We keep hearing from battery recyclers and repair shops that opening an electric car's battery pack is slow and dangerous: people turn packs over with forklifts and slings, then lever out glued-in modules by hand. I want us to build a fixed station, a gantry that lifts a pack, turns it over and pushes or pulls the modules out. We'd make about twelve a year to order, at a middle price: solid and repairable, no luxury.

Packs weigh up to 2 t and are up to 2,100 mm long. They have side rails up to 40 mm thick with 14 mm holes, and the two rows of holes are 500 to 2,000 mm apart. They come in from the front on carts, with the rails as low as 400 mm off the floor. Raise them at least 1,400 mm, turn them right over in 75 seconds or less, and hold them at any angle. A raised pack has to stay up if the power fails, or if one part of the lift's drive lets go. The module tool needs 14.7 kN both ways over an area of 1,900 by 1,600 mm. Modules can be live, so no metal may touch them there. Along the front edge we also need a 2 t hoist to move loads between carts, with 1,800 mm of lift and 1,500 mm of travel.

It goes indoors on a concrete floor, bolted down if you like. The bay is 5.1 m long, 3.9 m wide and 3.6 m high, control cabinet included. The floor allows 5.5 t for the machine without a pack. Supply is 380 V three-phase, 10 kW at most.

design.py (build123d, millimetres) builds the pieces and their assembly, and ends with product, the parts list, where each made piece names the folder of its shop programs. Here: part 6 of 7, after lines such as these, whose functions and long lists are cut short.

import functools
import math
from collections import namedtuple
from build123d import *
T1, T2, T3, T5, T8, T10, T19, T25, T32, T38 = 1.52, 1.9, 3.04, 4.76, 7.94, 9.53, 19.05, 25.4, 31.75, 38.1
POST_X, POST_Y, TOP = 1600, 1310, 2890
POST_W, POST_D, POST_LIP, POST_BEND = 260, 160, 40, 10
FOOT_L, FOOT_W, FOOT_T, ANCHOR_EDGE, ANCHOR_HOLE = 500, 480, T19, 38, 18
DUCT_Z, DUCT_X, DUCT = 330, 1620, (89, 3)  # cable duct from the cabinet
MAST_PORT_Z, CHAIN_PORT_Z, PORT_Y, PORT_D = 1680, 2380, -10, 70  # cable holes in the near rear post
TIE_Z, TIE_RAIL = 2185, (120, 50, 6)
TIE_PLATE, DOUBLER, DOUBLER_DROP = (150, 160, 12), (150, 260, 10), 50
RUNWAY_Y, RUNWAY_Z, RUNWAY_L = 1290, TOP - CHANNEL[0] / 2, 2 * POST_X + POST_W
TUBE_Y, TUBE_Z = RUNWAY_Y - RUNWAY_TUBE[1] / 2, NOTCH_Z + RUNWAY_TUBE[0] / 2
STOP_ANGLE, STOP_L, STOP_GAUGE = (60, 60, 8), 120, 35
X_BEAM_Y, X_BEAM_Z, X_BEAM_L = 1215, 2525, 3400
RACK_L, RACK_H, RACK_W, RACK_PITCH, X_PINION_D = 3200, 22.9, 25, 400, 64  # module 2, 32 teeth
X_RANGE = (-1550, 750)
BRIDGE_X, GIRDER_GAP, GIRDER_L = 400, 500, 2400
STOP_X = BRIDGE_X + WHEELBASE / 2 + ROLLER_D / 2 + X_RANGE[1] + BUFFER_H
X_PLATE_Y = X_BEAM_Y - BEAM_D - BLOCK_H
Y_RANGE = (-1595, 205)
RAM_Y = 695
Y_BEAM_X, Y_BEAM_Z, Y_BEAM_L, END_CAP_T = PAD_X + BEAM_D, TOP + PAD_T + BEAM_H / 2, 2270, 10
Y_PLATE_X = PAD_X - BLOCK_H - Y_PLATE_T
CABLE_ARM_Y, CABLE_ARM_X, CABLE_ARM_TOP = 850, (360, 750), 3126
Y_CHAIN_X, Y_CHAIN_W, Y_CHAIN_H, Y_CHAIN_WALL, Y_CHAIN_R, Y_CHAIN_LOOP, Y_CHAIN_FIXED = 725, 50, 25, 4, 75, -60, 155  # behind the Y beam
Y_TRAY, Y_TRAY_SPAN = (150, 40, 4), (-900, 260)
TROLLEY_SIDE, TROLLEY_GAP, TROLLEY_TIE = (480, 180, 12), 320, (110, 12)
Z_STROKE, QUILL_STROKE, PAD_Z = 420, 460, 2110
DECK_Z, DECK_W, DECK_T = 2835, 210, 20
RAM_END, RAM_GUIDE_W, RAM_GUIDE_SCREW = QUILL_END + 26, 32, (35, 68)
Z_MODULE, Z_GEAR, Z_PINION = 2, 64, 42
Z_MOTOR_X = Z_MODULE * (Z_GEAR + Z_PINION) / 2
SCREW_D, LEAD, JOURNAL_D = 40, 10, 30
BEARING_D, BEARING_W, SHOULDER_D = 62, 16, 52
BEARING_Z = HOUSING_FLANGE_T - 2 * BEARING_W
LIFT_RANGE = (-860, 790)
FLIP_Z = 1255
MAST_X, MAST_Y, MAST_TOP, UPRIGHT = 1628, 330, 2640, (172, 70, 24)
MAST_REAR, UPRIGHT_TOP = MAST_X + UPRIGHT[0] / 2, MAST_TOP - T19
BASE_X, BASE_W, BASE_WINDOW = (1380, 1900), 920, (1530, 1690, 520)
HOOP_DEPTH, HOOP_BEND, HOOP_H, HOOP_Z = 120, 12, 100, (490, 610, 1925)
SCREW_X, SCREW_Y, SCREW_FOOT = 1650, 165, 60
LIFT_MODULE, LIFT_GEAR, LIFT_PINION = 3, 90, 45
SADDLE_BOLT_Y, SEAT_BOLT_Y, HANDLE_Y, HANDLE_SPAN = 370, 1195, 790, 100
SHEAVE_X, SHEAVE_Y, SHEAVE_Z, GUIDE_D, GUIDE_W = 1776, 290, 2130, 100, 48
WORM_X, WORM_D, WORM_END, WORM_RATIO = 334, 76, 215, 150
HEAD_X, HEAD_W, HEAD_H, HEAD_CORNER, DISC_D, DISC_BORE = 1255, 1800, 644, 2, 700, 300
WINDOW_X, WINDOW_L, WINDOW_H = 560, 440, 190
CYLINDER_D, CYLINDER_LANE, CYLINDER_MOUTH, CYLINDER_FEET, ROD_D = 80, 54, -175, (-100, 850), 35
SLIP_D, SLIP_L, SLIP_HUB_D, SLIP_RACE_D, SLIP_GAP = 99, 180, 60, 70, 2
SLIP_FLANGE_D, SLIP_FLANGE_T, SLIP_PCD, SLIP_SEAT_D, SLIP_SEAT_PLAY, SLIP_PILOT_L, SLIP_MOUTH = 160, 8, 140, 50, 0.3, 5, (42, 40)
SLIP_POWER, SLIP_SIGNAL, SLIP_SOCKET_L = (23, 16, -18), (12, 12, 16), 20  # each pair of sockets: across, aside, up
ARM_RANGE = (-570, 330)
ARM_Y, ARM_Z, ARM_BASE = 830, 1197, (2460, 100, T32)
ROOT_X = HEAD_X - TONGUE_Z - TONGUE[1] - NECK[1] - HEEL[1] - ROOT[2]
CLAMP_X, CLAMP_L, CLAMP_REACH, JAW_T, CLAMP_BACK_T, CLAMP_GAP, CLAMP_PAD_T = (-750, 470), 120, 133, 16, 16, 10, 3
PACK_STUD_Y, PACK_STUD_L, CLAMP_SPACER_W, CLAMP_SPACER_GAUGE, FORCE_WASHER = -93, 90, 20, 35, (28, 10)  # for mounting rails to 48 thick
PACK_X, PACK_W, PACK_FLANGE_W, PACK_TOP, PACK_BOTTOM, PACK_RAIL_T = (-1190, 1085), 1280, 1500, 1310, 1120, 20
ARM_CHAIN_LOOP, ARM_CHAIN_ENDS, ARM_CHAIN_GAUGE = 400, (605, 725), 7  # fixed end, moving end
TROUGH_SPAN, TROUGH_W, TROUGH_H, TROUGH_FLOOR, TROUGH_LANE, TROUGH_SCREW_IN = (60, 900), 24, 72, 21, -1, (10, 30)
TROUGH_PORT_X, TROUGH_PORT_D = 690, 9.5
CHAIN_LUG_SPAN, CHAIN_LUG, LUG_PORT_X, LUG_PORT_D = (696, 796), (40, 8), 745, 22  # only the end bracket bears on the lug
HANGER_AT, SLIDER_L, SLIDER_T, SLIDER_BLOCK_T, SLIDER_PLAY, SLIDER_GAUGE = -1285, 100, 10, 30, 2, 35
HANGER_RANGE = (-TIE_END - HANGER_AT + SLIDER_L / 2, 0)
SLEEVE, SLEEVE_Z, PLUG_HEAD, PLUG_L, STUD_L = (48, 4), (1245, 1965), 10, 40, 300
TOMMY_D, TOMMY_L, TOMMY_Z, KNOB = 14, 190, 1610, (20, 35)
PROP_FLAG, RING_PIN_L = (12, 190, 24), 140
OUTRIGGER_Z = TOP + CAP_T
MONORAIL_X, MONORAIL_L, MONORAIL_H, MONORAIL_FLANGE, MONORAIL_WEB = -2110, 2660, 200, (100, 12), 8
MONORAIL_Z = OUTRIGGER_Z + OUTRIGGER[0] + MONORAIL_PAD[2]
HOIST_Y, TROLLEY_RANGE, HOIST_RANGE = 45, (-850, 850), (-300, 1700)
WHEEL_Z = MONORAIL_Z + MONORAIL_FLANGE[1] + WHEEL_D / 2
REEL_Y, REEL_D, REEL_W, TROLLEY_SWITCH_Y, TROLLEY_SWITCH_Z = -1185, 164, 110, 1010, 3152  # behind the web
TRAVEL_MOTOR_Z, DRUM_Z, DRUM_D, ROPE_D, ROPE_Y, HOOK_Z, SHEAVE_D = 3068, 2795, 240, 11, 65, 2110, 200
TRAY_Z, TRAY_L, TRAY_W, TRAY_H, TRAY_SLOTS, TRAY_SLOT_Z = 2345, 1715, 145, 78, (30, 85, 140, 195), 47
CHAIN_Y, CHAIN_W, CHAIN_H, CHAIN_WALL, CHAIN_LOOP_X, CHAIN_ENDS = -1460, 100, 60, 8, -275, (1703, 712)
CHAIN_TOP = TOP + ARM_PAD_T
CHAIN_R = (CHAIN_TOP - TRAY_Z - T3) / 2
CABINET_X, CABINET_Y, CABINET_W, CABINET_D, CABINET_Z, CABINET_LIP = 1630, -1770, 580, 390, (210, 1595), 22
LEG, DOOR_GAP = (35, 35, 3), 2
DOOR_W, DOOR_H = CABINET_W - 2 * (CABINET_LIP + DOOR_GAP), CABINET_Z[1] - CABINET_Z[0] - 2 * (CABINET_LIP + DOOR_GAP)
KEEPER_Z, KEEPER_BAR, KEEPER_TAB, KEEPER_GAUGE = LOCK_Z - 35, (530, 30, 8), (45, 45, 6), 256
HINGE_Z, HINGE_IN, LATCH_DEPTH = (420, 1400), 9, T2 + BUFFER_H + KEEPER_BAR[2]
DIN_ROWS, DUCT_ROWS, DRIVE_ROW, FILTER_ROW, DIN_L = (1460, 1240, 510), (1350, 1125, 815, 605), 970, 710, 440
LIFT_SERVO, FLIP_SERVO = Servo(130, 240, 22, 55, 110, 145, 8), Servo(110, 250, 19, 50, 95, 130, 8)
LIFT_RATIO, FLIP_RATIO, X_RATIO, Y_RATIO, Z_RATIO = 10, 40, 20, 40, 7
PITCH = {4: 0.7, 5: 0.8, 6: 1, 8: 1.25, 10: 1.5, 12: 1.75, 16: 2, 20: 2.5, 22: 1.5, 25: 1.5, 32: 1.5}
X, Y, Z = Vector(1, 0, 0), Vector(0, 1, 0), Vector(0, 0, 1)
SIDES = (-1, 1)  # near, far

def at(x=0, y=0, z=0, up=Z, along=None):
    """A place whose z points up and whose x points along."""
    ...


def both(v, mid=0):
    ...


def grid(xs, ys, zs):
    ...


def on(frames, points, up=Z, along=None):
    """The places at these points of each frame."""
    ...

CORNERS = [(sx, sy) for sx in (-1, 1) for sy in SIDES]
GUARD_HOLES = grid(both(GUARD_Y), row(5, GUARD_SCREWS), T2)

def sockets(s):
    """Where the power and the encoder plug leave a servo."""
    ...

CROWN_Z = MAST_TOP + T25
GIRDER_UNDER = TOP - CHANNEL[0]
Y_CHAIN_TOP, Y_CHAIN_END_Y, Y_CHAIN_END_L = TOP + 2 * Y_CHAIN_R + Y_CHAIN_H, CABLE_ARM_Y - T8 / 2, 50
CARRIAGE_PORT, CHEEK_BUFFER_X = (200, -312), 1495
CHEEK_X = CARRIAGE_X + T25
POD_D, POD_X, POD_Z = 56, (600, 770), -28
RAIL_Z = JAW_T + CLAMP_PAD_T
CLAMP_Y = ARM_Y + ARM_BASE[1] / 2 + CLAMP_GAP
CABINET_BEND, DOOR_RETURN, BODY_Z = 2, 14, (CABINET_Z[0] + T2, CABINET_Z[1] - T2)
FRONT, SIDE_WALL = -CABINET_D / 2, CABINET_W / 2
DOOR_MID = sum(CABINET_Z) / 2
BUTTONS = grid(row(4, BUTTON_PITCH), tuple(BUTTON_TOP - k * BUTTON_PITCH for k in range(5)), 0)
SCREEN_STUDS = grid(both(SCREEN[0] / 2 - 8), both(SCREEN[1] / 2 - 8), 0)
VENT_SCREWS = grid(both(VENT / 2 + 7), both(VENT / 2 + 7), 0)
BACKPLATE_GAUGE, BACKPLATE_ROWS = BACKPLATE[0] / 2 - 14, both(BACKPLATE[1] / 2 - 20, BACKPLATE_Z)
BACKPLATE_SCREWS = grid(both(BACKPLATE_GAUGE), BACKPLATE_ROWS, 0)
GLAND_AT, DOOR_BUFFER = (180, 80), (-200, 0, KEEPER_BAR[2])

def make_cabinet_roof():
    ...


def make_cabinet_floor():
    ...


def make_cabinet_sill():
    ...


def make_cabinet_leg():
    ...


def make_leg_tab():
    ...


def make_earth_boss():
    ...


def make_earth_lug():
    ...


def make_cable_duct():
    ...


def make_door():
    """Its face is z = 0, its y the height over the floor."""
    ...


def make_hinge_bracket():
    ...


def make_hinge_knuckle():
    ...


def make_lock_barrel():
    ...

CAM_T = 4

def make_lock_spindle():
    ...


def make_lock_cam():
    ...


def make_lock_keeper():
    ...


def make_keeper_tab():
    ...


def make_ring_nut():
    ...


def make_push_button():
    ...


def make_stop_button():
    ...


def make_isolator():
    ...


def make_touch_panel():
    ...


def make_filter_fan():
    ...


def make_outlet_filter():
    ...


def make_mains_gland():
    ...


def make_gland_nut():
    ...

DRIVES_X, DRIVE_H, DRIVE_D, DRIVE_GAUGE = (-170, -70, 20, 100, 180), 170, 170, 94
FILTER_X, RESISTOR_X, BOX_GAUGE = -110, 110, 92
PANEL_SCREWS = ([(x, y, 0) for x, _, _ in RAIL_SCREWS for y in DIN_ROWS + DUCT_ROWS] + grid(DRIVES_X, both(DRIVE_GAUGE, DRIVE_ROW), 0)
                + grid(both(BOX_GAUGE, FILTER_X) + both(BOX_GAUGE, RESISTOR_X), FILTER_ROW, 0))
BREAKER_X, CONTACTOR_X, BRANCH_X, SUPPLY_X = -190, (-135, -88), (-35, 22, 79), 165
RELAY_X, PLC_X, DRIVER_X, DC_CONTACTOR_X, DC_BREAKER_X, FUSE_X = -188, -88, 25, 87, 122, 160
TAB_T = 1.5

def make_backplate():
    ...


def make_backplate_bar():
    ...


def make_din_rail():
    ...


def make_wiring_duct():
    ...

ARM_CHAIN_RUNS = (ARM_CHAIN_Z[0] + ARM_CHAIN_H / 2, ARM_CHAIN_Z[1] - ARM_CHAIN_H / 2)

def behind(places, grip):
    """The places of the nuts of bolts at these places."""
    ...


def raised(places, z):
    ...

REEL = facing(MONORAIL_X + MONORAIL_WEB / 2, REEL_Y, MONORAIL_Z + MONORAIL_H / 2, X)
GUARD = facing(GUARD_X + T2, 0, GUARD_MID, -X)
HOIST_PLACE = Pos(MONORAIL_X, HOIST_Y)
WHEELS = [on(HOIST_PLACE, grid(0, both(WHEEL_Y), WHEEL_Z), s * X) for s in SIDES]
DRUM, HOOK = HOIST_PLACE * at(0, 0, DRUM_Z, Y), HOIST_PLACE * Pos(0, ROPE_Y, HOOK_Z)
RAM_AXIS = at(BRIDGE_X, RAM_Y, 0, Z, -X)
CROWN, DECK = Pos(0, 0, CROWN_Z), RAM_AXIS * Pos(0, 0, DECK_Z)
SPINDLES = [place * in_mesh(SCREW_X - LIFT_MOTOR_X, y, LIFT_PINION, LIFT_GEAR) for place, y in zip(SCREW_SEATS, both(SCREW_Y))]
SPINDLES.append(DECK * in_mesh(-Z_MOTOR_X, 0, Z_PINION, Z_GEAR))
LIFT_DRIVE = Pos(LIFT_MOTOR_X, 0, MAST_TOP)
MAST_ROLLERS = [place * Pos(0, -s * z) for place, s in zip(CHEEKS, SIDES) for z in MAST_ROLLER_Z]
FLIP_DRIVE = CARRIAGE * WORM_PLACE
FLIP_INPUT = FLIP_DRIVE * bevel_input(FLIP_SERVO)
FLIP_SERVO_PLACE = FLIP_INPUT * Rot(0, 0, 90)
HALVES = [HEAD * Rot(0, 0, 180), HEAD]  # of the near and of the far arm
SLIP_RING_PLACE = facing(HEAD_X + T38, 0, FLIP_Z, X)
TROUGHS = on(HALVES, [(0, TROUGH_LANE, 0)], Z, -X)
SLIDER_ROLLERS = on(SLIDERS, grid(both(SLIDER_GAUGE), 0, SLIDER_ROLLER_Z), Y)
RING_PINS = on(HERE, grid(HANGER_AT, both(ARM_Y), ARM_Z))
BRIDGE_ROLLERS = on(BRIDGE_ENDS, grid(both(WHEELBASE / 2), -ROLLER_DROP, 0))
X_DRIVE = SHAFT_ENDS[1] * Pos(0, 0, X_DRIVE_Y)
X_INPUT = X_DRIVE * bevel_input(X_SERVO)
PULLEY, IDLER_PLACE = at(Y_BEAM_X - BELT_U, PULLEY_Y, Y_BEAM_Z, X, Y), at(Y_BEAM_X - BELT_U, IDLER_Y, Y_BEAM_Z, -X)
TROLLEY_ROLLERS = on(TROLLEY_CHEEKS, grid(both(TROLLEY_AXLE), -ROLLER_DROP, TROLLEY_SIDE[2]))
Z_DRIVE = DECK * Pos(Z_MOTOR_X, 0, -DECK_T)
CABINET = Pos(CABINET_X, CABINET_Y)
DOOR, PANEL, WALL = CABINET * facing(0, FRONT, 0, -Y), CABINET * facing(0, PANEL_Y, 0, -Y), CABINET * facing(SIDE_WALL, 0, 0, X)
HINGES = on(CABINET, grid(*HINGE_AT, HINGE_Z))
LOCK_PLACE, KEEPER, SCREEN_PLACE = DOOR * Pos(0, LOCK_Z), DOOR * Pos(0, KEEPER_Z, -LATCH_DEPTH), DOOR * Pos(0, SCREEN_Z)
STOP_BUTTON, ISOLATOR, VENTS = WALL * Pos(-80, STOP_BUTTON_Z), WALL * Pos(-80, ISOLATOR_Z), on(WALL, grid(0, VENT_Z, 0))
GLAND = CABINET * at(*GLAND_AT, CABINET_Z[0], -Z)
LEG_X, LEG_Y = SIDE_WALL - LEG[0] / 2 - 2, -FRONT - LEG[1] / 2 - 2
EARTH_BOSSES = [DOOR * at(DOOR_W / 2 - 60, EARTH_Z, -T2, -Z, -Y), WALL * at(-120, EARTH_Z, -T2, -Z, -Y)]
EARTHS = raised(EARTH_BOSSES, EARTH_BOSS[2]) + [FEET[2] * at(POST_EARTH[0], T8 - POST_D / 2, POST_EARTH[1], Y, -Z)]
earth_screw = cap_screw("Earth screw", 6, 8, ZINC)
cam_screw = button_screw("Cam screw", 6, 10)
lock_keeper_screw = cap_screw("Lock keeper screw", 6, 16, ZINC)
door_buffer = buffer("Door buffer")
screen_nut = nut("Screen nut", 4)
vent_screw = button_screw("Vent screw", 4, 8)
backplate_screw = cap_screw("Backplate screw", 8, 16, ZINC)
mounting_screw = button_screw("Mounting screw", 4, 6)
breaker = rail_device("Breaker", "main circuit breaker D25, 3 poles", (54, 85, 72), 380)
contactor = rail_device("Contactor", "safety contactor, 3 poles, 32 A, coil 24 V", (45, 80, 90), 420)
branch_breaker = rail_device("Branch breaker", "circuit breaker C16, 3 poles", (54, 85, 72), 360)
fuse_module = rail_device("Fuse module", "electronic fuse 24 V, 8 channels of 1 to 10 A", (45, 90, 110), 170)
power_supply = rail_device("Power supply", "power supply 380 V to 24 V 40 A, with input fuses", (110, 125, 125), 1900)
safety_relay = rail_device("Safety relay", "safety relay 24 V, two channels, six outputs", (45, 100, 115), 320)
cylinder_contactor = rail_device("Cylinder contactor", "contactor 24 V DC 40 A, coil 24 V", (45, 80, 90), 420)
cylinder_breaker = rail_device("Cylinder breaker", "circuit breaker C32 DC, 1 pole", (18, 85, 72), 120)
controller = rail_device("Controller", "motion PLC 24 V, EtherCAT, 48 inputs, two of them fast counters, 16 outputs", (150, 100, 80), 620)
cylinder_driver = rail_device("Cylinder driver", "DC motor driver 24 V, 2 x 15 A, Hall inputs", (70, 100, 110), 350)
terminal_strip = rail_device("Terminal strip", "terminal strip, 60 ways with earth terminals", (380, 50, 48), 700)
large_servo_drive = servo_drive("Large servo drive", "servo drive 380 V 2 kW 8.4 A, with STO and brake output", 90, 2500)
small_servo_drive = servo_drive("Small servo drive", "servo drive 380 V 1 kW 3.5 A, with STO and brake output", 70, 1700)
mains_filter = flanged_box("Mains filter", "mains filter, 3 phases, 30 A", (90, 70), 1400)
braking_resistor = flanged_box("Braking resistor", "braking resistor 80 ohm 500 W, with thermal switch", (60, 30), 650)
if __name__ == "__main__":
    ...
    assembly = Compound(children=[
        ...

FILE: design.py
        CABINET * Pos(0, 0, CABINET_Z[0]) * make_cabinet_floor(),  # Cabinet floor-1
        CABINET * Pos(0, 0, BODY_Z[1]) * make_cabinet_roof(),  # Cabinet roof-1
        *[place * make_cabinet_sill() for place in on(DOOR, grid(0, both(DOOR_H / 2 + DOOR_GAP + (CABINET_LIP - T2) / 2, DOOR_MID), 0))],  # Cabinet sill
        *[place * make_cabinet_leg() for place in on(CABINET, grid(both(LEG_X), both(LEG_Y), 0))],  # Cabinet leg
        *[place * make_leg_tab() for place in on(CABINET, grid(both(LEG_X), LEG_Y - LEG[1] / 2, 0))],  # Leg tab
        *[place * make_earth_boss() for place in EARTH_BOSSES],  # Earth boss
        *[place * make_earth_lug() for place in EARTHS],  # Earth lug
        *[place * earth_screw for place in raised(EARTHS, 1)],  # Earth screw
        at(DUCT_X, 0, DUCT_Z, Y) * make_cable_duct(),  # Cable duct-1
        DOOR * make_door(),  # Door-1
        *[place * make_hinge_bracket() for place in HINGES],  # Hinge bracket
        *[place * make_hinge_knuckle() for place in HINGES],  # Hinge knuckle
        LOCK_PLACE * make_lock_barrel(),  # Lock barrel-1
        LOCK_PLACE * make_lock_spindle(),  # Lock spindle-1
        LOCK_PLACE * make_lock_cam(),  # Lock cam-1
        LOCK_PLACE * at(0, 0, -LATCH_DEPTH - CAM_T, -Z) * cam_screw,  # Cam screw-1
        KEEPER * make_lock_keeper(),  # Lock keeper-1
        *[place * make_keeper_tab() for place in [KEEPER * at(s * (SIDE_WALL - T2), 0, 0, -s * Y, -s * X) for s in SIDES]],  # Keeper tab
        *[place * lock_keeper_screw for place in on(KEEPER, grid(both(KEEPER_GAUGE), 0, KEEPER_BAR[2]))],  # Lock keeper screw
        KEEPER * Pos(DOOR_BUFFER) * door_buffer,  # Door buffer-1
        *[place * make_push_button() for place in on(DOOR, BUTTONS)],  # Push button
        STOP_BUTTON * make_stop_button(),  # Stop button-1
        ISOLATOR * make_isolator(),  # Isolator-1
        *[place * make_ring_nut() for place in behind([*on(DOOR, BUTTONS), LOCK_PLACE, STOP_BUTTON, ISOLATOR], T2)],  # Ring nut
        SCREEN_PLACE * make_touch_panel(),  # Touch panel-1
        *[place * screen_nut for place in behind(on(SCREEN_PLACE, SCREEN_STUDS), T2)],  # Screen nut
        VENTS[0] * make_filter_fan(),  # Filter fan-1
        VENTS[1] * make_outlet_filter(),  # Outlet filter-1
        *[place * vent_screw for place in behind(on(VENTS, VENT_SCREWS), T2)],  # Vent screw
        GLAND * make_mains_gland(),  # Mains gland-1
        GLAND * at(0, 0, -T2, -Z) * make_gland_nut(),  # Gland nut-1
        PANEL * make_backplate(),  # Backplate-1
        *[place * make_backplate_bar() for place in on(PANEL, grid(0, BACKPLATE_ROWS, -T5))],  # Backplate bar

        *[place * backplate_screw for place in on(PANEL, BACKPLATE_SCREWS)],  # Backplate screw
        *[place * make_din_rail() for place in on(PANEL, grid(0, DIN_ROWS, 0))],  # Din rail
        *[place * make_wiring_duct() for place in on(PANEL, grid(0, DUCT_ROWS, 0))],  # Wiring duct
        *[place * mounting_screw for place in raised(on(PANEL, PANEL_SCREWS), TAB_T) + on(GUARD, GUARD_HOLES)],  # Mounting screw
        PANEL * Pos(BREAKER_X, DIN_ROWS[0]) * breaker,  # Breaker-1
        *[place * contactor for place in on(PANEL, grid(CONTACTOR_X, DIN_ROWS[0], 0))],  # Contactor
        *[place * branch_breaker for place in on(PANEL, grid(BRANCH_X, DIN_ROWS[0], 0))],  # Branch breaker
        PANEL * Pos(FUSE_X, DIN_ROWS[1]) * fuse_module,  # Fuse module-1
        PANEL * Pos(SUPPLY_X, DIN_ROWS[0]) * power_supply,  # Power supply-1
        PANEL * Pos(RELAY_X, DIN_ROWS[1]) * safety_relay,  # Safety relay-1
        PANEL * Pos(PLC_X, DIN_ROWS[1]) * controller,  # Controller-1
        PANEL * Pos(DRIVER_X, DIN_ROWS[1]) * cylinder_driver,  # Cylinder driver-1
        PANEL * Pos(DC_CONTACTOR_X, DIN_ROWS[1]) * cylinder_contactor,  # Cylinder contactor-1
        PANEL * Pos(DC_BREAKER_X, DIN_ROWS[1]) * cylinder_breaker,  # Cylinder breaker-1
        PANEL * Pos(0, DIN_ROWS[2]) * terminal_strip,  # Terminal strip-1
        *[place * large_servo_drive for place in on(PANEL, grid(DRIVES_X[:2], DRIVE_ROW, 0))],  # Large servo drive
        *[place * small_servo_drive for place in on(PANEL, grid(DRIVES_X[2:], DRIVE_ROW, 0))],  # Small servo drive
        PANEL * Pos(FILTER_X, FILTER_ROW) * mains_filter,  # Mains filter-1
        PANEL * Pos(RESISTOR_X, FILTER_ROW) * braking_resistor,  # Braking resistor-1
    ])

    # ------------------------------------------------------------ Finding copies
    COPIES = {}
    for child in assembly.children:
        kind = COPIES.setdefault(child.label, {})
        kind[f"{child.label}-{len(kind) + 1}"] = child
    BOXES = {name: child.bounding_box(optimal=False) for kind in COPIES.values() for name, child in kind.items()}

    def every(kinds, *where):
        """The copies of these kinds, given with commas between them, whose middles pass each test."""
        return [name for kind in kinds.split(", ") for name in COPIES[kind] if all(test(BOXES[name].center()) for test in where)]

    def side(s):
        return lambda c: s * c.Y > 0

    def corner(sx, sy):
        return lambda c: sx * c.X > 0 and sy * c.Y > POST_Y - FOOT_W

    def at_mast(c):
        return c.X > HEAD_X and abs(c.Y) < BASE_W / 2

    def at_ram(c):
        return c.X < HEAD_X and abs(c.Y) < GIRDER_L / 2

    def at_runway(c):
        return abs(c.Y) > GIRDER_L / 2

    def at_front(c):
        return c.X < 0

    def at_rear(c):
        return c.X > 0

    def on_head(c):
        return c.X > ROOT_X

    def at_head(c):
        return ROOT_X < c.X < MAST_X - UPRIGHT[0] / 2 and abs(c.Y) < HEAD_W / 2 and abs(c.Z - FLIP_Z) < HEAD_H / 2

    def off_head(c):
        return not at_head(c)

    def on_arm(c):
        return c.X < ROOT_X

    def at_hoist(c):
        return c.X < -RUNWAY_L / 2

    def between(low, high):
        return lambda c: low < c.Z < high

    def close_to(copy):
        return lambda c: (c - BOXES[copy].center()).length < 200

    def on_tie_plate(c):
        return abs(c.Z - TIE_Z) < TIE_PLATE[1] / 2 and abs(c.X) < POST_X

    def under_bridge(c):
        return c.Z < GIRDER_UNDER

    def over_bridge(c):
        return c.Z > TOP and c.X > 0

    def at_x_module(c):
        return abs(c.Y) > X_PLATE_Y and TIE_Z < c.Z < TOP

    def on_trolley(c):
        return abs(c.Y - RAM_Y) < TROLLEY_SIDE[0] / 2 and c.Z < TOP

    def on_door(c):
        return c.X < CABINET_X + DOOR_W / 2 and not on_frame(c)

    def on_frame(c):
        return c.Y > -POST_Y - POST_D / 2

    def on_wall(c):
        return not on_door(c) and not on_frame(c)

    def joined(kinds, others, how="weld"):
        def touch(a, b):
            return all(low < high + 0.6 for box, other in ((a, b), (b, a)) for low, high in zip(box.min, other.max))

        return [[a, b, how] for a in every(kinds) for b in every(others) if touch(BOXES[a], BOXES[b])]

    # ------------------------------------------------------------ Order of assembly
    def put(kinds, way, travel, *where):
        return [{"put": every(kinds, *where), "from": list(way), "travel": travel}]

    def fit(kinds, *where, travel=150):
        """One kind after the other, each copy along its own z."""
        steps = []
        for kind in kinds.split(", "):
            ways = {}
            for name in every(kind, *where):
                ways.setdefault(tuple(round(v, 3) + 0.0 for v in COPIES[kind][name].location.z_axis.direction), []).append(name)
            steps += [{"put": names, "from": list(way), "travel": travel} for way, names in ways.items()]
        return steps

    def thread_in(kinds, out, then, *where):
        """Copies that start among others: out along their own z, then out of the hollow by the moves that then gives for their middle."""
        return [{"put": [name], "path": [list(COPIES[kind][name].location.z_axis.direction * out), *map(list, then(BOXES[name].center()))]}
                for kind in kinds.split(", ") for name in every(kind, *where)]

    def slide_in(kind, axis, travel):
        """Each copy along its own x (0) or y (1)."""
        return [{"put": [name], "from": list((copy.location.x_axis, copy.location.y_axis)[axis].direction), "travel": travel} for name, copy in COPIES[kind].items()]

    def aside(name, path, *steps):
        """A group that is built first and then brought in; path leads from its place outward."""
        return [{"group": name, "steps": sum(steps, [])}, {"put": ["@" + name], "path": [list(move) for move in path]}]

    def each(values, build):
        return [step for value in values for step in build(value)]

    SIDE_NAME = {-1: "near", 1: "far"}

    def post_steps(corner_signs):
        sx, sy = corner_signs
        here, name = corner(sx, sy), f"{SIDE_NAME[sy]} {'rear' if sx > 0 else 'front'} post"
        return aside(name, [3000 * Z], put("Foot plate", Z, 50, here), put(name.capitalize(), Z, 200), put("Foot gusset", Z, 3000, here),
                     put("Post stiffener", Z, 600, here) if sx < 0 else put("Tie seat", -sy * Y, 100, here), put("Runway cleat", Z, 300, here), put("Post cap", Z, 50, here))

    def drive_steps(axis, way, wheels):
        return put(f"{axis} reducer, {wheels}", way, 200) + fit("Bevel screw" if "bevel" in wheels else f"{axis} reducer screw", close_to(f"{axis} reducer-1"))

    def servo_steps(axis, way, screw):
        here, middle = close_to(f"{axis} servo-1"), BOXES[f"{axis} servo-1"].center()
        screws = thread_in(screw, 80, lambda c: [2 * (c - middle).Y * Y, 300 * X], here) if axis == "X" else fit(screw, here, travel=450 if axis in ("Z", "Lift") else 40)
        return put(f"{axis} servo, {axis} rotor", way, 120) + screws

    def bearing_set_steps(where, level):
        def ring(k):
            return lambda c: abs(c.Z - level - BEARING_Z - (k + 0.5) * BEARING_W) < 1

        return (fit("Bearing housing", where) + each((0, 1), lambda k: put("Outer ring, Inner ring", Z, 120, ring(k)))
                + fit("Bearing cap, Housing screw, Gear spacer", where, lambda c: c.Z > TIE_Z)
                + [{"put": [name], "from": list(COPIES["Key"][name].location.x_axis.direction), "travel": 30} for name in every("Key", where)])

    def arm_steps(s):
        here = side(s)
        return aside(f"{SIDE_NAME[s]} arm", [1200 * s * Y], put("Root plate", X, 50, here), put("Bar heel", X, 50, lambda c: s * c.Y > 0),
                     put("Outer neck, Inner neck", X, 80, here), put("Outer tongue, Inner tongue", X, 50, here), put("Rod lug, Chain lug", X, 120, here),
                     put("Arm base", -X, 100, here), put("Arm rib", -X, 100, here), put("Root gusset, Root ear", -X, 100, here))

    def clamp_steps(s):
        here = side(s)
        return each(CLAMP_X, lambda x: aside(
            f"{SIDE_NAME[s]} clamp at {x}", [150 * s * Y], put("Clamp back", Z, 50, here, near := lambda c: abs(c.X - x) < CLAMP_L),
            put("Upper jaw, Lower jaw", -s * Y, 50, here, near), put("Jaw pad", Z, 50, here, near), put("Clamp strip", -s * Y, 150, here, near),
            fit("Rack screw", here, near, between(0, TIE_Z)))) + put("Clamp spacer", -s * Y, 50, here)

    def tie_rail_steps(s):
        here = side(s)
        return aside(f"{SIDE_NAME[s]} tie rail", [300 * s * Y], put("Tie rail", Z, 50, here), put("Tie plate", Z, 200, here))

    def hanger_steps(s):
        here = side(s)
        return (aside(f"{SIDE_NAME[s]} slider", [200 * s * Y], put("Slider front", Z, 50, here), put("Slider top, Slider bottom", -s * Y, 50, here), put("Slider shoe", -s * Y, 60, here),
                      put("Prop flag", Z, 50) if s > 0 else [])
                + put("Slider roller", -s * Y, 200, here) + put("Slider back", -s * Y, 50, here) + put("Hanger stud", -Z, 60, here)
                + aside(f"{SIDE_NAME[s]} sleeve", [-200 * Z], put("Sleeve", Z, 50, here), fit("Sleeve plug, Lower plug", here), put("Lower stud", -Z, 120, here)))

    def shim_steps(s):
        return (put("Tie shim", s * Y, 60, side(s), lambda c: abs(c.Y) < HANDLE_Y)
                + [{"put": every("Tie shim", lambda c: s * c.Y > HANDLE_Y), "path": [list(-200 * s * Y), list(-160 * Z)]}])

    def runway_steps(s):
        here = side(s)
        return aside(f"{SIDE_NAME[s]} runway", [-200 * s * Y, 600 * Z], put("Runway", Z, 50, here), put("Runway tube", -Z, 50, here), put("Beam hanger", -Z, 50, here), put("Tube end", X, 50, here),
                     aside(f"{SIDE_NAME[s]} module", [-100 * s * Y], put(f"{SIDE_NAME[s].capitalize()} x beam", Z, 50), put("X rack", -s * Y, 100, here),
                           put("Slot nut", X, X_BEAM_L, here, at_x_module), fit("X rail, Rail screw, Rack screw, X sensor, Prop switch, Sensor screw", here, at_x_module)),
                     fit("Hanger screw", here))

    def outrigger_steps(s):
        here = side(s)
        return aside(f"{SIDE_NAME[s]} outrigger", [-900 * X], put("Outrigger", Z, 50, here), put("Knee brace", -Z, 100, here), put("Brace plate", X, 50, here))

    def cover_steps(axis, where):
        return aside(f"{axis} hood", [150 * Z], put(f"{axis} cover", Z, 50), put(f"{axis} cover end", -Z, 100)) + fit("Cover screw", where, between(MAST_TOP, TOP))

    mast = aside("mast", [3000 * Z], put("Mast base", Z, 50), put("Near upright, Far upright", Z, 100), put("Foot gusset", Z, 100, at_mast),
                 put("Foot bar, Rear tie, Hoop, Strap, Mast lug, Guide arm", X, 200), each(SIDES, lambda s: put("Mast flange, Tie saddle", s * Y, 100, side(s))))
    head = aside("head", [-300 * X], put("Head back", X, 50), put("Head disc, Head lug", X, 100), fit("Edge rib, Middle rib, Slide liner, Edge lip, Keeper, Lip screw, Keeper screw, Grease nipple", on_head),
                 put("Slip ring rotor, Slip ring stator", X, 100), fit("Small servo screw", at_head, travel=250), put("Arm cylinder, Cylinder rod", -X, 200), fit("Cylinder screw"),
                 [{"put": [name], "from": list(-X), "travel": 150} for name in every("Trough side")], fit("Trough bush"), put("Arm chain", -X, 150),
                 fit("Y foot screw", at_head), put("Arm chain end", -X, 150))
    carriage = aside("carriage", [2000 * Z], put("Carriage plate", X, 50), put("Near cheek, Far cheek", X, 50), put("Nut plate", X, 300),
                     each(SIDES, lambda s: put("Mast roller hub, Mast roller tyre", s * Y, 50, side(s))), fit("Stub washer, Stub bolt", travel=60), fit("Lift buffer", between(0, FLIP_Z), travel=60),
                     put("Slew housing, Slew ring, Slew worm", -X, 100), fit("Slew screw"), drive_steps("Flip", -Z, "Flip bevel wheel, Flip bevel pinion"), servo_steps("Flip", -Y, "Large servo screw"),
                     head, fit("Ring screw"), fit("Housing screw", at_head))
    lift = (slide_in("Brake key", 0, 30) + put("Screw brake, Brake hub", Z, 250)
            + aside("yoke", [400 * Z], put("Yoke", Z, 50), put("Yoke lug", -X, 50)) + fit("Yoke bolt") + fit("Brake screw", travel=90)
            + aside("crown", [450 * Z], put("Crown", Z, 50), put("Lift stop", -Z, 50), fit("Lift stop screw, Lift buffer", between(FLIP_Z, TOP))) + fit("Crown bolt")
            + drive_steps("Lift", -Z, "Lift sun, Lift carrier") + servo_steps("Lift", -Z, "Large servo screw") + bearing_set_steps(at_mast, CROWN_Z) + fit("Lift gear, Lock nut, Lift pinion, Lift end washer, Lift end screw", at_mast) + cover_steps("Lift", at_mast))
    quill = aside("quill", [-780 * Z], put("Quill", Z, 50), put("Quill cap", Z, 50), put("Quill flange", -Z, 50), put("Quill guide", Z, 50),
                  put("Z screw, Z hollow screw, Z collar, Z nut", Z, 600), fit("Z nut screw"))
    ram = aside("ram", [-260 * Z, -400 * X], put("Ram", Z, 50), put("Ram cap", Z, 50), put("Ram flange", -Z, 50), put("Ram lug", X, 50), fit("Z rail, Rail screw", on_trolley, between(RAM_END, TOP)), put("Z block", Z, 620),
                quill, fit("Z collar screw"), slide_in("Ram guide", 1, 80), thread_in("Rail screw", 30, lambda c: [3 * (c - RAM_AXIS.position - c.Z * Z)], between(0, RAM_END)),
                put("Push plate", -Z, 50), put("Push pad", -Z, 50), fit("Push plate screw, Push pad screw", travel=50))
    trolley = aside("trolley", [900 * Z], put("Deck", Z, 50), fit("Trolley cheek"), put("Z cheek", -Z, 50), put("Z stop", X, 100), put("Trolley tie", Z, 50),
                    put("Y strut, Cable arm", Z, 50), put("Drive lug", -Y, 150, over_bridge), fit("Z buffer, Z sensor", travel=30),
                    thread_in("Long sensor screw", 60, lambda c: [200 * X], at_ram), ram, put("Z shim", -X, 150), fit("Z block screw"),
                    bearing_set_steps(at_ram, DECK_Z), drive_steps("Z", -Z, "Z sun, Z carrier"), servo_steps("Z", -Z, "Small servo screw"),
                    fit("Z gear, Lock nut, Z pinion, Z end washer, Z end screw", at_ram), cover_steps("Z", at_ram))
    y_module = aside("Y module", [-2400 * Y], put("Y beam", Z, 50), put("Slot nut", Y, Y_BEAM_L, over_bridge), fit("Y rail, Rail screw", over_bridge), put("Y block", Y, 450), put("Y idler, Idler stud", -X, 80),
                     aside("Y drive", [-100 * X], put("Y motor plate", X, 50), drive_steps("Y", -X, "Y sun, Y carrier"), fit("Y pulley, Y end washer, Y end screw"), servo_steps("Y", -X, "Beam cap screw")),
                     fit("Small servo screw", close_to("Y motor plate-1")), [{"put": every("Y belt"), "in_place": "wound"}], put("Belt clamp", -X, 100),
                     each(SIDES, lambda s: put("Beam cap", s * Y, 50, side(s))), fit("Beam cap screw, Take up screw", lambda c: c.X > Y_PLATE_X),
                     aside("Y slide", [-100 * X], put("Y carriage", X, 50), put("Y flag", Z, 50), put("Link post", -X, 50)), fit("Y seat, Block screw, Small servo screw", over_bridge, side(1), travel=70))
    bridge = aside("bridge", [-2800 * X], put("Front girder, Rear girder", Z, 50), fit("Bridge end"), put("Drive lug", -Z, 50, under_bridge), put("Long pad, Short pad", Z, 50), put("Y tray", X, 50),
                   fit("Drive link", under_bridge), each(SIDES, lambda s: put("X carriage", s * Y, 50, side(s))), fit("Link screw", under_bridge),
                   put("X flag", -Z, 50), each(SIDES, lambda s: put("Pinion guard", s * Y, 50, side(s))),
                   put("Beam post", Z, 50), fit("Axle plate, Axle screw, Y buffer", travel=40), each(SIDES, lambda s: put("Roller hub, Roller tyre", s * Y, 50, at_runway, side(s))),
                   thread_in("Axle bolt", 65, lambda c: [(c.X - BRIDGE_X) * X], at_runway), each(SIDES, lambda s: put("X block", s * Y, 100, side(s))), fit("Block screw", under_bridge),
                   put("Flange bearing, Bearing insert", -Y, 50), fit("Plain washer, Seat bolt", at_ram), drive_steps("X", Y, "X bevel wheel, X bevel pinion"), put("Cross shaft", Y, 2400), fit("X pinion, Shaft pin, Collar screw", at_rear, travel=60),
                   servo_steps("X", Z, "Small servo screw"),
                   each(SIDES, lambda s: put("Roller hub, Roller tyre", -s * X, 150, at_ram, lambda c: s * (c.X - BRIDGE_X) > 0)),
                   trolley, fit("Axle bolt", on_trolley, travel=70), y_module, fit("Beam post screw, Y sensor, Y switch, Sensor screw", over_bridge, travel=60),
                   thread_in("Drive link", 20, lambda c: [-250 * Y], over_bridge), fit("Link screw", over_bridge, travel=300), put("Y chain, Y chain end", X, 100), fit("Y foot screw, Y head screw", off_head, travel=60))
    monorail = aside("monorail", [300 * Z], put("Monorail web", Z, 50), put("Monorail flange", -X, 120), each(SIDES, lambda s: put("Monorail end", s * Y, 50, side(s))),
                     put("Monorail pad", -Z, 50), put("Trolley stop", X, 60), fit("Trolley buffer, Trolley switch, Sensor screw, Cable reel, Reel screw", at_hoist))
    hoist = (put("Trolley drive side, Trolley drive wheel", -X, 150) + put("Hoist washer", X, 200, lambda c: c.X < MONORAIL_X) + put("Hoist body, Hoist drum", -Z, 300)
             + put("Hoist washer", X, 150, lambda c: c.X > MONORAIL_X) + put("Trolley idle side, Trolley idle wheel", X, 150)
             + fit("Hoist bolt, Hoist nut", travel=200) + put("Hook block", -Z, 300))
    guard = aside("guard", [-500 * X], put("Guard upright", Z, 50), put("Guard arm", X, 50), each(SIDES, lambda s: put("Guard knee", s * Y, 50, side(s))), put("Guard rail", -X, 50),
                  fit("Lower guard foot, Upper guard foot, Guard panel, Mounting screw", at_front))
    chain = (aside("tray bracket", [-100 * Y], put("Tray post", Z, 50), put("Tray arm", Z, 50), put("Tray knee", -Y, 200)) + fit("Tray post screw")
             + each(SIDES, lambda s: put("Chain tray", -Y, 200, lambda c: s * c.X > 0)) + fit("Tray screw") + put("Cable chain, Chain end", -Y, 200)
             + fit("Cover screw", between(TIE_Z, MAST_TOP)) + fit("Chain arm pad, Chain arm, Chain arm screw, Chain foot screw, Chain head screw"))
    backplate = aside("backplate", [-450 * Y], put("Backplate", Y, 50), fit("Din rail, Wiring duct, Large servo drive, Small servo drive, Mains filter, Braking resistor, Mounting screw", at_rear),
                      fit("Breaker, Contactor, Branch breaker, Power supply, Fuse module, Safety relay, Controller, Cylinder driver, Cylinder contactor, Cylinder breaker, Terminal strip"))
    door = aside("door", [-100 * Y], put("Door", -Y, 50), fit("Earth boss, Earth lug, Earth screw", on_door), fit("Push button, Touch panel"), put("Lock barrel, Lock spindle", -Y, 80),
                 fit("Ring nut, Screen nut", on_door, travel=70), put("Lock cam", Y, 30), fit("Cam screw"))
    cabinet = aside("cabinet", [-400 * Y], put("Cabinet floor", Z, 50), put("Cabinet shell", Z, 50), put("Cabinet sill", -Y, 50), put("Cabinet roof", Z, 50), put("Cabinet leg", -Z, 50),
                    put("Leg tab", -Y, 50), put("Cable duct", Y, 50), put("Backplate bar", -Y, 400), fit("Earth boss, Earth lug, Earth screw", on_wall, travel=50),
                    [{"put": [f"Keeper tab-{k + 1}"], "path": [list(-100 * s * X), list(-200 * Y)]} for k, s in enumerate(SIDES)], backplate, fit("Backplate screw"),
                    fit("Stop button, Isolator, Filter fan, Outlet filter, Vent screw, Mains gland, Gland nut", travel=70), fit("Ring nut", on_wall, travel=50),
                    fit("Lock keeper, Lock keeper screw, Door buffer"),
                    [{"put": every("Hinge bracket, Hinge knuckle"), "path": [list(-100 * X), list(-200 * Y)]}], door)
    order = sum([
        each(CORNERS, post_steps), fit("Earth lug, Earth screw", on_frame, travel=300),
        fit("Port bush, Eye bolt, Doubler", travel=50), fit("Doubler bolt, Tie nut, Park sensor, Sensor screw", between(0, TRAY_Z), lambda c: not on_tie_plate(c), travel=50),
        thread_in("Eye nut", 60, lambda c: [(1000 - c.Z) * Z, -0.25 * c.Y * Y]),
        each(SIDES, outrigger_steps), fit("Outrigger screw, Doubler bolt", between(TRAY_Z, MONORAIL_Z)), thread_in("Tie nut", 100, lambda c: [-0.25 * c.Y * Y], between(TRAY_Z, TOP)),
        mast, fit("Low sensor, High sensor, Long sensor screw", at_mast, travel=300),
        aside("lower ties", [200 * Z], put("Lower mast tie", Z, 50), fit("Handle, Handle screw")), put("Upper mast tie", Z, 200), each(SIDES, shim_steps),
        fit("Saddle screw", travel=50), thread_in("Seat bolt", 60, lambda c: [-150 * Z, -0.25 * c.Y * Y], between(0, TIE_Z)),
        each(SIDES, tie_rail_steps), fit("Tie bolt", travel=50), thread_in("Tie nut", 60, lambda c: [-0.25 * c.Y * Y], on_tie_plate), each(SIDES, runway_steps), fit("Runway bolt"),
        fit("Tube bush", travel=20),
        put("Pillow block, Pillow ring", -X, 100), fit("Pillow screw", travel=50), put("Lift screw, Lift nut", Z, 300), carriage,
        thread_in("Housing screw", 190, lambda c: [400 * X], between(0, TIE_Z), off_head), lift,
        fit("Cable guide, Plain washer, Guide screw", at_mast, travel=70),
        each(SIDES, arm_steps), fit("Rod nut", travel=50), fit("Cover screw", at_head),
        each(SIDES, clamp_steps), fit("Keeper screw, Clamp screw", on_arm), put("Battery pack", Z, 300), fit("Pack stud, Force washer, Pack nut"),
        each(SIDES, hanger_steps), fit("Slider screw, Slider axle, Slider set screw, Slider stop", travel=80),
        aside("crossbar", [-150 * Z], put("Crossbar filler", Z, 50), put("Crossbar flat", Z, 100), put("Crossbar end", Z, 100)),
        fit("Shaft pin, Wing nut, Ring pin, Pin nut, Tommy bar", at_front, travel=200), fit("Tommy knob", travel=30),
        bridge, each(SIDES, lambda s: put("Runway stop", -s * Y, 100, side(s))), fit("Stop bolt", lambda c: c.X > -STOP_X - STOP_ANGLE[0], travel=400), fit("X buffer", travel=50),
        aside("front tie", [-200 * X], put("Front tie", Z, 50), put("Front tie plate", -X, 100)), fit("Stop bolt", lambda c: c.X < -STOP_X - STOP_ANGLE[0]),
        monorail, fit("Monorail screw"), hoist, guard, thread_in("Guard screw", 50, lambda c: [-0.2 * c.Y * Y, -900 * Z]), chain, cabinet,
        fit("Stop station, Hoist station, Cover screw", between(0, TIE_Z), off_head, travel=60)], [])

    # ------------------------------------------------------------ What moves
    FLIP_AXIS, DOOR_HINGE = (HEAD_X, 0, FLIP_Z), HINGES[0]
    bodies, joints, couples = {"frame": ["Foot plate-1"]}, [], []

    def joint(name, kind, parent, copies, place, axis, **more):
        bodies[name] = copies
        joints.append({"name": name, "type": kind, "on": parent, "moves": name, "at": list(getattr(place, "position", place)), "axis": list(axis), **more})

    def follower(name, parent, copies, place, axis, drive, ratio, between, **how):
        joint(name, "hinge", parent, copies, place, axis)
        couples.append({"follows": name, "drive": drive, "ratio": ratio, "between": between, **how})

    def rolling(d):
        return 360 / (math.pi * d)

    def with_spindle(k):
        return [f"{kind}-{k + 1}" for kind in ("Gear spacer", "Key", "Lock nut")] + [f"Inner ring-{2 * k + n}" for n in (1, 2)]

    TOMMY_SLIDE, PIN_OUT, NUT_OFF = (TOMMY_L - SLEEVE[0]) / 2, RING_PIN_L + 20, 20 * 360
    TOMMY_BARS_IN = {f"{name} tommy bar": TOMMY_SLIDE for name in SIDE_NAME.values()}
    TOMMY_RANGE = (POST_W / 2 - POST_X - HANGER_AT + TOMMY_L / 2 + KNOB[1], TOMMY_SLIDE)
    PINS, PIN_NUTS = ([f"{name} {what}" for name in SIDE_NAME.values()] for what in ("pin", "pin nut"))
    PINS_OUT = {**dict.fromkeys(PIN_NUTS, NUT_OFF), **dict.fromkeys(PINS, PIN_OUT)}
    CLEAR_OF_HANGER = {"after": {**PINS_OUT, **TOMMY_BARS_IN, "hanger": HANGER_RANGE[0]}}
    joint("lift", "slide", "frame", every("Carriage plate, Near cheek, Far cheek, Nut plate, Mast roller hub, Stub washer, Stub bolt, Lift nut, Slew housing, Slew screw, Flip reducer, Flip servo, Slip ring stator")
          + every("Lift buffer, Bevel screw, Large servo screw, Housing screw", between(0, TIE_Z)), (MAST_X, 0, FLIP_Z), Z, range=LIFT_RANGE, **CLEAR_OF_HANGER)
    for k, place in enumerate(MAST_ROLLERS):
        joint(f"mast roller {k + 1}", "hinge", "lift", [f"Mast roller tyre-{k + 1}"], place, Y)
    for k, s in enumerate(SIDES):
        follower(f"{SIDE_NAME[s]} lift screw", "frame", every("Lift screw, Lift gear, Pillow ring, Brake hub, Brake key", side(s)) + with_spindle(k), SPINDLES[k], Z, "lift", -360 / LEAD,
                 every("Lift screw, Lift nut", side(s)), unit=True)
    follower("lift pinion", "frame", every("Lift pinion, Lift carrier, Lift end washer, Lift end screw"), LIFT_DRIVE, Z, "near lift screw", -LIFT_GEAR / LIFT_PINION, ["Lift pinion-1", "Lift gear-1"])
    follower("lift rotor", "frame", every("Lift rotor, Lift sun"), LIFT_DRIVE, Z, "lift pinion", LIFT_RATIO, every("Lift sun, Lift carrier"), unit=True)

    # Software limits keep the flip to half a turn each way; a pack over 2000 wide is turned with the lift following, to clear floor and bridge.
    joint("flip", "hinge", "lift", every("Slew ring, Ring screw, Head back, Head disc, Edge rib, Edge lip, Middle rib, Keeper, Lip screw, Slide liner, Grease nipple, "
                                         "Head lug, Arm cylinder, Cylinder screw, Slip ring rotor, Trough side, Trough bush, Arm chain")
          + every("Keeper screw", on_head) + every("Small servo screw, Y foot screw", at_head), FLIP_AXIS, X, range=(-180, 180), **CLEAR_OF_HANGER)
    follower("worm", "lift", every("Slew worm, Flip bevel wheel"), FLIP_DRIVE, Z, "flip", WORM_RATIO, every("Slew worm, Slew ring"), unit=True)
    follower("flip rotor", "lift", every("Flip rotor, Flip bevel pinion"), FLIP_INPUT, Y, "worm", FLIP_RATIO, every("Flip bevel pinion, Flip bevel wheel"), unit=True)
    for k, s in enumerate(SIDES):
        arm = every("Outer tongue, Outer neck, Inner tongue, Inner neck, Bar heel, Root plate, Rod lug, Rod nut, Cylinder rod, Arm base, Arm rib, Root gusset, Root ear, Chain lug, Arm chain end, "
                    "Clamp back, Upper jaw, Lower jaw, Jaw pad, Clamp strip, Clamp screw, Clamp spacer, Pack stud, Force washer, Pack nut", side(s)) + every("Keeper screw", on_arm, side(s))
        arm += every("Rack screw", between(0, TIE_Z), side(s)) + every("Cover screw", at_head, side(s))
        # The pack clamps are slid along the arm by hand while no pack is on them; they stand locked here, and have no joints
        # The pack is bolted to both arms, which then move only together; it is listed with the near one
        joint(f"{SIDE_NAME[s]} arm", "slide", "flip", arm + (every("Battery pack") if s < 0 else []), (HEAD_X, s * ARM_Y, FLIP_Z), s * Y, range=ARM_RANGE, after=PINS_OUT)
    # The four set screws are slackened before the hanger is rolled; they and the turnbuckles have no joints
    joint("hanger", "slide", "frame", every("Slider front, Slider back, Slider top, Slider shoe, Slider bottom, Slider screw, Slider axle, Slider set screw, Prop flag, Hanger stud, Sleeve, "
                                            "Sleeve plug, Lower plug, Lower stud, Crossbar flat, Crossbar end, Crossbar filler, Wing nut") + every("Shaft pin", at_front),
          (HANGER_AT, 0, TIE_Z), X, range=HANGER_RANGE, holds_by=["Slider set screw-1", "Tie rail-1"], after={**PINS_OUT, **TOMMY_BARS_IN})
    for k, place in enumerate(SLIDER_ROLLERS):
        joint(f"slider roller {k + 1}", "hinge", "hanger", [f"Slider roller-{k + 1}"], place, Y)
    for s, pin in zip(SIDES, RING_PINS):
        name = SIDE_NAME[s]
        joint(f"{name} tommy bar", "slide", "hanger", every("Tommy bar, Tommy knob", side(s)), (HANGER_AT, s * POST_Y, TOMMY_Z), X, range=TOMMY_RANGE)
        joint(f"{name} pin", "slide", "hanger", every("Ring pin", side(s)), pin, Z, range=(0, PIN_OUT), comes_out=True, holds_by="hand", after={f"{name} pin nut": NUT_OFF})
        joint(f"{name} pin nut", "screw", f"{name} pin", every("Pin nut", side(s)), pin, -Z, range=(0, NUT_OFF), pitch=PITCH[16], comes_out=True)

    joint("x", "slide", "frame", every("Front girder, Rear girder, Bridge end, Axle plate, Axle screw, Y buffer, X carriage, X flag, Pinion guard, X block, Y tray, Y chain, "
                                       "Flange bearing, X reducer, X servo, Chain arm, Chain arm pad, Chain arm screw, "
                                       "Chain head screw, Chain end, Long pad, Short pad, Beam post, Beam post screw, Y beam, Beam cap, Beam cap screw, Y rail, Y sensor, "
                                       "Y switch, Y motor plate, Take up screw, Y reducer, Y reducer screw, Y servo, Idler stud, Y belt")
          + every("Roller hub, Axle bolt", at_runway) + every("Drive lug, Drive link, Link screw, Block screw, Plain washer, Seat bolt, Bevel screw", under_bridge, at_ram)
          + every("Small servo screw", at_ram, side(-1)) + every("Y foot screw", off_head)
          + every("Rail screw, Slot nut, Sensor screw", over_bridge), (BRIDGE_X, 0, RUNWAY_Z), X, range=X_RANGE)
    follower("cross shaft", "x", every("Cross shaft, X pinion, Shaft pin, Bearing insert, Collar screw, X bevel wheel", at_rear), X_DRIVE, Y, "x", rolling(X_PINION_D), ["X pinion-1", "X rack-1"], unit=True)
    follower("x rotor", "x", every("X rotor, X bevel pinion"), X_INPUT, Z, "cross shaft", X_RATIO, every("X bevel pinion, X bevel wheel"), unit=True)
    joint("y", "slide", "x", every("Y block, Y carriage, Y flag, Y seat, Belt clamp, Y strut, Cable arm, Trolley cheek, Trolley tie, "
                                   "Deck, Z cheek, Z stop, Z buffer, Z sensor, Z block, Z shim, Z block screw, Z reducer, Z reducer screw, Z servo, "
                                   "Z cover, Z cover end, Link post, Y chain end, Y head screw") + every("Small servo screw", at_ram, side(1))
          + every("Roller hub, Axle bolt, Bearing housing, Outer ring, Bearing cap, Housing screw, Long sensor screw", at_ram) + every("Cover screw", at_ram, between(TIE_Z, TOP))
          + every("Drive lug, Drive link, Link screw, Block screw", over_bridge), DECK, Y, range=Y_RANGE)
    for k, place in enumerate(BRIDGE_ROLLERS + TROLLEY_ROLLERS):
        joint(f"track roller {k + 1}", "hinge", "x" if at_runway(place.position) else "y", [f"Roller tyre-{k + 1}"], place, place.z_axis.direction)
    # The belt runs with its clamp, but is drawn as a loop that stands on the beam
    follower("pulley", "x", every("Y pulley, Y carrier, Y end washer, Y end screw"), PULLEY, -X, "y", 360 / (24 * 10), every("Y pulley, Belt clamp"), belt="Y belt-1")
    follower("idler", "x", every("Y idler"), IDLER_PLACE, -X, "pulley", 1, every("Y idler, Y pulley"), belt="Y belt-1")
    follower("y rotor", "x", every("Y rotor, Y sun"), PULLEY, -X, "pulley", Y_RATIO, every("Y sun, Y carrier"), unit=True)
    # The pad moves one lead for each turn of the inner screw, whichever stage of the telescopic screw runs; here both share the stroke evenly
    PAD_RATIO = (Z_STROKE + QUILL_STROKE) / Z_STROKE
    joint("z", "slide", "y", every("Ram, Ram cap, Ram lug, Ram flange, Ram guide, Z collar, Z collar screw, Z rail") + every("Rail screw", on_trolley), DECK, -Z, range=(0, Z_STROKE))
    follower("hollow screw", "z", every("Z hollow screw"), DECK, Z, "z", 360 / LEAD * QUILL_STROKE / Z_STROKE, every("Z hollow screw, Z collar"), unit=True)
    joint("quill", "slide", "z", every("Quill, Quill cap, Quill guide, Quill flange, Z nut, Z nut screw, Push plate, Push pad, Push plate screw, Push pad screw"), DECK, -Z, range=(0, QUILL_STROKE))
    couples.append({"follows": "quill", "drive": "hollow screw", "ratio": LEAD / 360, "between": every("Z nut, Z hollow screw"), "unit": True})
    follower("z screw", "y", every("Z screw, Z gear") + with_spindle(2), DECK, Z, "hollow screw", (Z_STROKE + QUILL_STROKE) / QUILL_STROKE, every("Z screw, Z hollow screw"), unit=True)
    follower("z pinion", "y", every("Z pinion, Z carrier, Z end washer, Z end screw"), Z_DRIVE, Z, "z screw", -Z_GEAR / Z_PINION, every("Z pinion, Z gear"))
    follower("z rotor", "y", every("Z rotor, Z sun"), Z_DRIVE, Z, "z pinion", Z_RATIO, every("Z sun, Z carrier"), unit=True)

    ROPE_R = (DRUM_D + ROPE_D) / 2
    ROPE_START = HOOK.position + (DRUM_Z + ROPE_R - HOOK_Z) * Z
    TRAVEL, ROPE_PER_DEGREE = tuple(y - HOIST_Y for y in TROLLEY_RANGE), math.radians(ROPE_R) / 2  # two falls
    joint("trolley", "slide", "frame", every("Trolley drive side, Trolley idle side, Hoist body, Hoist bolt, Hoist washer, Hoist nut"), HOIST_PLACE * Pos(0, 0, WHEEL_Z), Y, range=TRAVEL)
    for k, (wheel, place) in enumerate(zip(every("Trolley drive wheel, Trolley idle wheel"), WHEELS[0] + WHEELS[1])):
        joint(f"hoist wheel {k + 1}", "hinge", "trolley", [wheel], place, -X)
    couples += [{"follows": f"hoist wheel {k}", "drive": "trolley", "between": [f"Trolley drive wheel-{k}", "Monorail flange-1"], "friction": True} for k in (1, 2)]
    joint("drum", "hinge", "trolley", every("Hoist drum"), DRUM, -Y, range=tuple(round(v / ROPE_PER_DEGREE) for v in HOIST_RANGE))
    joint("hook", "cord", "trolley", every("Hook block"), ROPE_START, -Z, range=HOIST_RANGE)
    couples.append({"follows": "hook", "drive": "drum", "ratio": ROPE_PER_DEGREE, "drum": "Hoist drum-1"})

    joint("door", "hinge", "frame", every("Door, Hinge knuckle, Lock barrel, Push button, Touch panel, Screen nut") + every("Ring nut, Earth boss, Earth lug, Earth screw", on_door), DOOR_HINGE, Z,
          range=(0, 100), holds_by="hand")
    joint("lock", "hinge", "door", every("Lock spindle, Lock cam, Cam screw"), LOCK_PLACE, Y, holds_by="hand")  # it stops after a quarter turn, inside its barrel

    def ends(name, span, low, high):
        return [{"joint": name, "at": value, "between": pair} for value, pair in zip(span, (low, high))]

    # ------------------------------------------------------------ Cables
    # The loop to the carriage is drawn as straight runs
    FEED, BRANCH, POWER = 14, 11, 10  # 4 x 6, or 2 x 10 at 24 V; 4 x 2.5; motor cable 4 x 1.5 with a brake pair
    HYBRID, CONTROL, ENCODER, SIGNAL = 12, 9, 7, 5  # 2 x 4 with 4 x 0.25; 8 x 0.75; 4 pairs; 4 x 0.5

    def cable(d, *corners, finish="#8c8c8c rubber"):
        """Straight runs with round bends; a body's name stands before the corners that it carries."""
        spots, body = [], "frame"
        for corner_or_body in corners:
            if isinstance(corner_or_body, str):
                body = corner_or_body
            else:
                spots.append((body, Vector(corner_or_body)))
        runs = [b - a for (_, a), (_, b) in zip(spots, spots[1:])]
        through = [(*spots[0], runs[0])]
        for (body, spot), before, after in zip(spots[1:], runs, runs[1:]):
            r = min(3.5 * d, 0.49 * before.length, 0.49 * after.length)
            through += [(body, spot - before.normalized() * r, before), (body, spot + after.normalized() * r, after)]
        through.append((*spots[-1], runs[-1]))
        return {"d": d, "finish": finish, "through": [[body, [round(v, 1) for v in spot], [round(v, 3) for v in way.normalized()]] for body, spot, way in through]}

    def on_panel(x, z, depth):
        return (PANEL * Pos(x, z, depth)).position

    def plug(place, servo, k):
        """The last run into a servo's power (0) or encoder (1) socket."""
        return [(place * Pos(sockets(servo)[k]) * Pos(out, 0)).position for out in (45, 0)]

    def from_drive(drive, k):
        return [on_panel(DRIVES_X[drive], z, 110 + 35 * k) for z in (DRIVE_ROW - DRIVE_H / 2, BACKPLATE_ROWS[0])]

    def from_terminal(k):
        return [on_panel(20 * k - 100, z, depth) for z, depth in ((DIN_ROWS[2], 48), (DIN_ROWS[2], 90), (BACKPLATE_ROWS[0], 90))]

    def up_the_post(lane, port):
        """From the cabinet through the duct and up to one of the two ports; each port has nine lanes, and six more for thin leads."""
        u, v = (13 * (lane % 3 - 1), 13 * (lane // 3 - 1)) if lane < 9 else (7 * (lane % 3 - 1), 26 if lane < 12 else -26)
        x, y, z = DUCT_X + u + (18 if port == MAST_PORT_Z else -18), PORT_Y - POST_Y + v, DUCT_Z - v
        return [(x, CABINET_Y + 70, z), (x, y, z), (x, y, port - u), (POST_X + POST_W / 2 + 45 - v, y, port - u)]

    def to_mast(lane):
        *way, (x, y, z) = up_the_post(lane, MAST_PORT_Z)
        return [*way, (x, y, z), (x, 13 * (lane % 3) - SCREW_Y, z)]

    def above(way, z):
        return [*way, (*way[-1][:2], z)]

    def to_carriage(lane, k):
        """Over the guide on the far upright, and in a hanging loop to the carriage; the thin leads lie on the others."""
        y, r, x = SHEAVE_Y - (10, 17, 25, 37, 10, 17)[k], GUIDE_D / 2 + (-4 if k < 4 else 5), MAST_REAR + 30
        across, low = 12 * (k - 1), FLIP_Z - 360 + 12 * k
        return [*above(to_mast(lane), HOOP_Z[2] - 12 * k), (SHEAVE_X + 25, y, HOOP_Z[2] - 12 * k), (SHEAVE_X + r, y, SHEAVE_Z - 90), (SHEAVE_X + r, y, SHEAVE_Z + r + 4),
                (SHEAVE_X - r, y, SHEAVE_Z + r + 4), (SHEAVE_X - r, y, SHEAVE_Z - 100), "lift", (x, y, low), (x, across, low), (x, across, FLIP_Z + 70), (CHEEK_X + 60, across, FLIP_Z + 70)]

    def to_flip_servo(k):
        y, z = 12 * k - 6 - CARRIAGE_PORT[0], FLIP_Z + CARRIAGE_PORT[1]
        near, socket = plug(FLIP_SERVO_PLACE, FLIP_SERVO, k)
        x, end = near.X + 14 * k, near.Y - 110 + 45 * k
        return [(CHEEK_X + 60, y + 30, z + 100), (CHEEK_X + 60, y, z), (x, y, z), (x, y - 50, z - 28), (x, end, z - 28), (x, end, near.Z), near, socket]

    def placed(place, *points):
        return [(place * Pos(p)).position for p in points]

    def to_slip_ring(lane, k, pair, s):
        """Under the nut plate and into the near or the far socket of a pair on the stator."""
        *way, (_, y, z) = to_carriage(lane, k)
        _, aside_by, up = pair
        return [*way, (SCREW_X + 20 - 10 * k, y, z), *placed(SLIP_RING_PLACE, *[(s * aside_by, up, SLIP_L + SLIP_SOCKET_L + out) for out in (90, 0)])]

    ROTOR_LEADS_Z = -T38 - SLIP_MOUTH[1]

    def cylinder_cables(k, s):
        """To the slip ring, and from its rotor under the cylinder to the motor."""
        y, z, pod = TROUGH_W / 2 + HYBRID, HYBRID / 2 + 0.5, CYLINDER_LANE - 20
        return [cable(HYBRID, *from_terminal(k), *to_slip_ring(4 + k, 2 + k, SLIP_POWER, s)),
                cable(HYBRID, "flip", *placed(HALVES[k], (-6, 13, ROTOR_LEADS_Z), (-6, 13, 13), (85, y, z), (WINDOW_X - 170, y, z), (POD_X[0] - 110, pod, POD_Z), (POD_X[0], pod, POD_Z)))]

    def into_washer(x, s):
        return [(x + out, s * (CLAMP_Y + PACK_STUD_Y), ARM_Z + RAIL_Z + PACK_RAIL_T + FORCE_WASHER[1] / 2) for out in (FORCE_WASHER[0] + 40, FORCE_WASHER[0])]

    def washer_leads(k, s):
        """To the slip ring; from its rotor beside the trough and in through its floor, through the chain and along the rib to an arm's rear force washer; and on to its front one."""
        arm, y, (front, back) = f"{SIDE_NAME[s]} arm", s * (ARM_Y - (T25 + SIGNAL) / 2 - 0.5), CLAMP_X
        (low, high), beside, turn = ARM_CHAIN_RUNS, (TROUGH_W + SIGNAL) / 2 + 1.5, 5.5 * SIGNAL
        to_chain = placed(TROUGHS[k], (7, 1, ROTOR_LEADS_Z), (7, 1, 19), (TROUGH_SPAN[0] - 15, beside, 19), (WINDOW_X - 110, beside, 19), (WINDOW_X - 60, beside, -turn), (WINDOW_X, 0, -turn),
                          (TROUGH_PORT_X, 0, -turn), (TROUGH_PORT_X, 0, turn), (TROUGH_PORT_X - 36, 0, turn), (ARM_CHAIN_ENDS[0] + 18, 0, low))
        loop = placed(TROUGHS[k], *chain_loop(X, Vector(), ARM_CHAIN_LOOP, (low + high) / 2, (high - low) / 2))
        to_root = placed(TROUGHS[k], (LUG_PORT_X, 0, high), (LUG_PORT_X, 0, HEAD_X - ROOT_X + 10))
        return [cable(SIGNAL, *from_terminal(-2 - k), *to_slip_ring(10 + k, 4 + k, SLIP_SIGNAL, s)),
                cable(SIGNAL, "flip", *to_chain, *loop, arm, *to_root, (ROOT_X - 10, y, to_root[1].Z), (back + 110, y, FLIP_Z), *into_washer(back, s)),
                cable(SIGNAL, arm, *into_washer(back, s)[::-1], (back + 70, y, FLIP_Z + 25), (front + 110, y, FLIP_Z + 25), *into_washer(front, s))]

    def chain_loop(way, across, at_end, middle, r):
        """The corners of half a turn in a chain that runs along way."""
        turns = [math.radians(11.25 + 22.5 * k) for k in range(8)]
        return [across + way * (at_end - r * math.sin(t) / math.cos(turns[0])) + Z * (middle - r * math.cos(t) / math.cos(turns[0])) for t in turns]

    def through_chain(lane):
        *way, (x, y, z) = up_the_post(lane, CHAIN_PORT_Z)
        across, r, middle, out = CHAIN_Y + 11 * (lane - 3), CHAIN_R - CHAIN_H / 2, CHAIN_TOP - CHAIN_R, CHAIN_ENDS[1] + 35
        loop = chain_loop(X, across * Y, CHAIN_LOOP_X, middle, r)
        return [*way, (x, y, z), (x, across, middle - r), *loop, "x", (out, across, middle + r), (out, across, TOP + 40), (out + 11 * (3 - lane), -POST_Y, TOP + 40)]

    def along_bridge(lane, y):
        way = through_chain(lane)
        return [*way, (way[-1][0], y, TOP + 40)]

    def to_slide(lane, k, z):
        """Along the tray, through the Y chain, over the cable arm and down beside the deck."""
        beside, x, y, down = Y_CHAIN_X + 62 - 11 * k, Y_CHAIN_X + 12 * (k - 1), CABLE_ARM_Y - 14 - 11 * k, BRIDGE_X - Z_MOTOR_X + 14 * k
        middle, turn, top = (TOP + Y_CHAIN_TOP) / 2, Y_CHAIN_FIXED + 90 - 12 * k, CABLE_ARM_TOP + 8
        return [*along_bridge(lane, Y_TRAY_SPAN[0] - 110), (beside, Y_TRAY_SPAN[0] - 60, TOP + 12), (beside, turn, TOP + 12), (x, turn, middle - Y_CHAIN_R),
                *chain_loop(Y, x * X, Y_CHAIN_LOOP, middle, Y_CHAIN_R), "y", (x, CABLE_ARM_Y + 45, middle + Y_CHAIN_R), (x, CABLE_ARM_Y + 45, top), (x, y, top), (down, y, top),
                (down, RAM_Y + DECK_W / 2 + 12, Y_BEAM_Z), (down, RAM_Y + DECK_W / 2 + 12, z)]

    def to_far_beam(lane, shift):
        """Across the mast, along its far tie and up into the far module's hollow."""
        x, y, z = rear + shift, MAST_Y + 30, HOOP_Z[2] + 75 + shift
        return [*above(to_mast(lane), z), (x, y, z), (x, y, MAST_PORT_Z), (x, beam_y + shift / 2, MAST_PORT_Z), (x, beam_y + shift / 2, hollow)]

    def through_tube(lane, aside_by, z):
        """Into the near runway's tube, by one of the two holes in its end."""
        x, y = behind_yoke + (z - TUBE_Z) + 2 * aside_by + 25, aside_by - TUBE_Y
        return [*up_the_post(lane, CHAIN_PORT_Z), (x, y, CHAIN_PORT_Z + 90), (x, y, z)]

    def to_reel(d, terminal, lane, aside_by, z, x):
        y, level = aside_by - TUBE_Y, OUTRIGGER_Z + 20
        return cable(d, *from_terminal(terminal), *through_tube(lane, aside_by, z), (z - TUBE_Z - rear - 12, y, z), (z - TUBE_Z - rear - 12, y, level), (x, REEL_Y, level),
                     (x, REEL_Y, REEL.position.Z - REEL_D / 2))

    def in_beam(places, *lead):
        """A lead through a module's hollow to its first sensor, looped on to the others."""
        def spur(place):
            return [(place * Pos(0, 0, z)).position for z in (-15, 0)]

        body = "x" if "x" in lead else "frame"
        return [cable(SIGNAL, *lead, *spur(places[0])), *[cable(SIGNAL, body, *spur(a)[::-1], *spur(b)) for a, b in zip(places, places[1:])]]
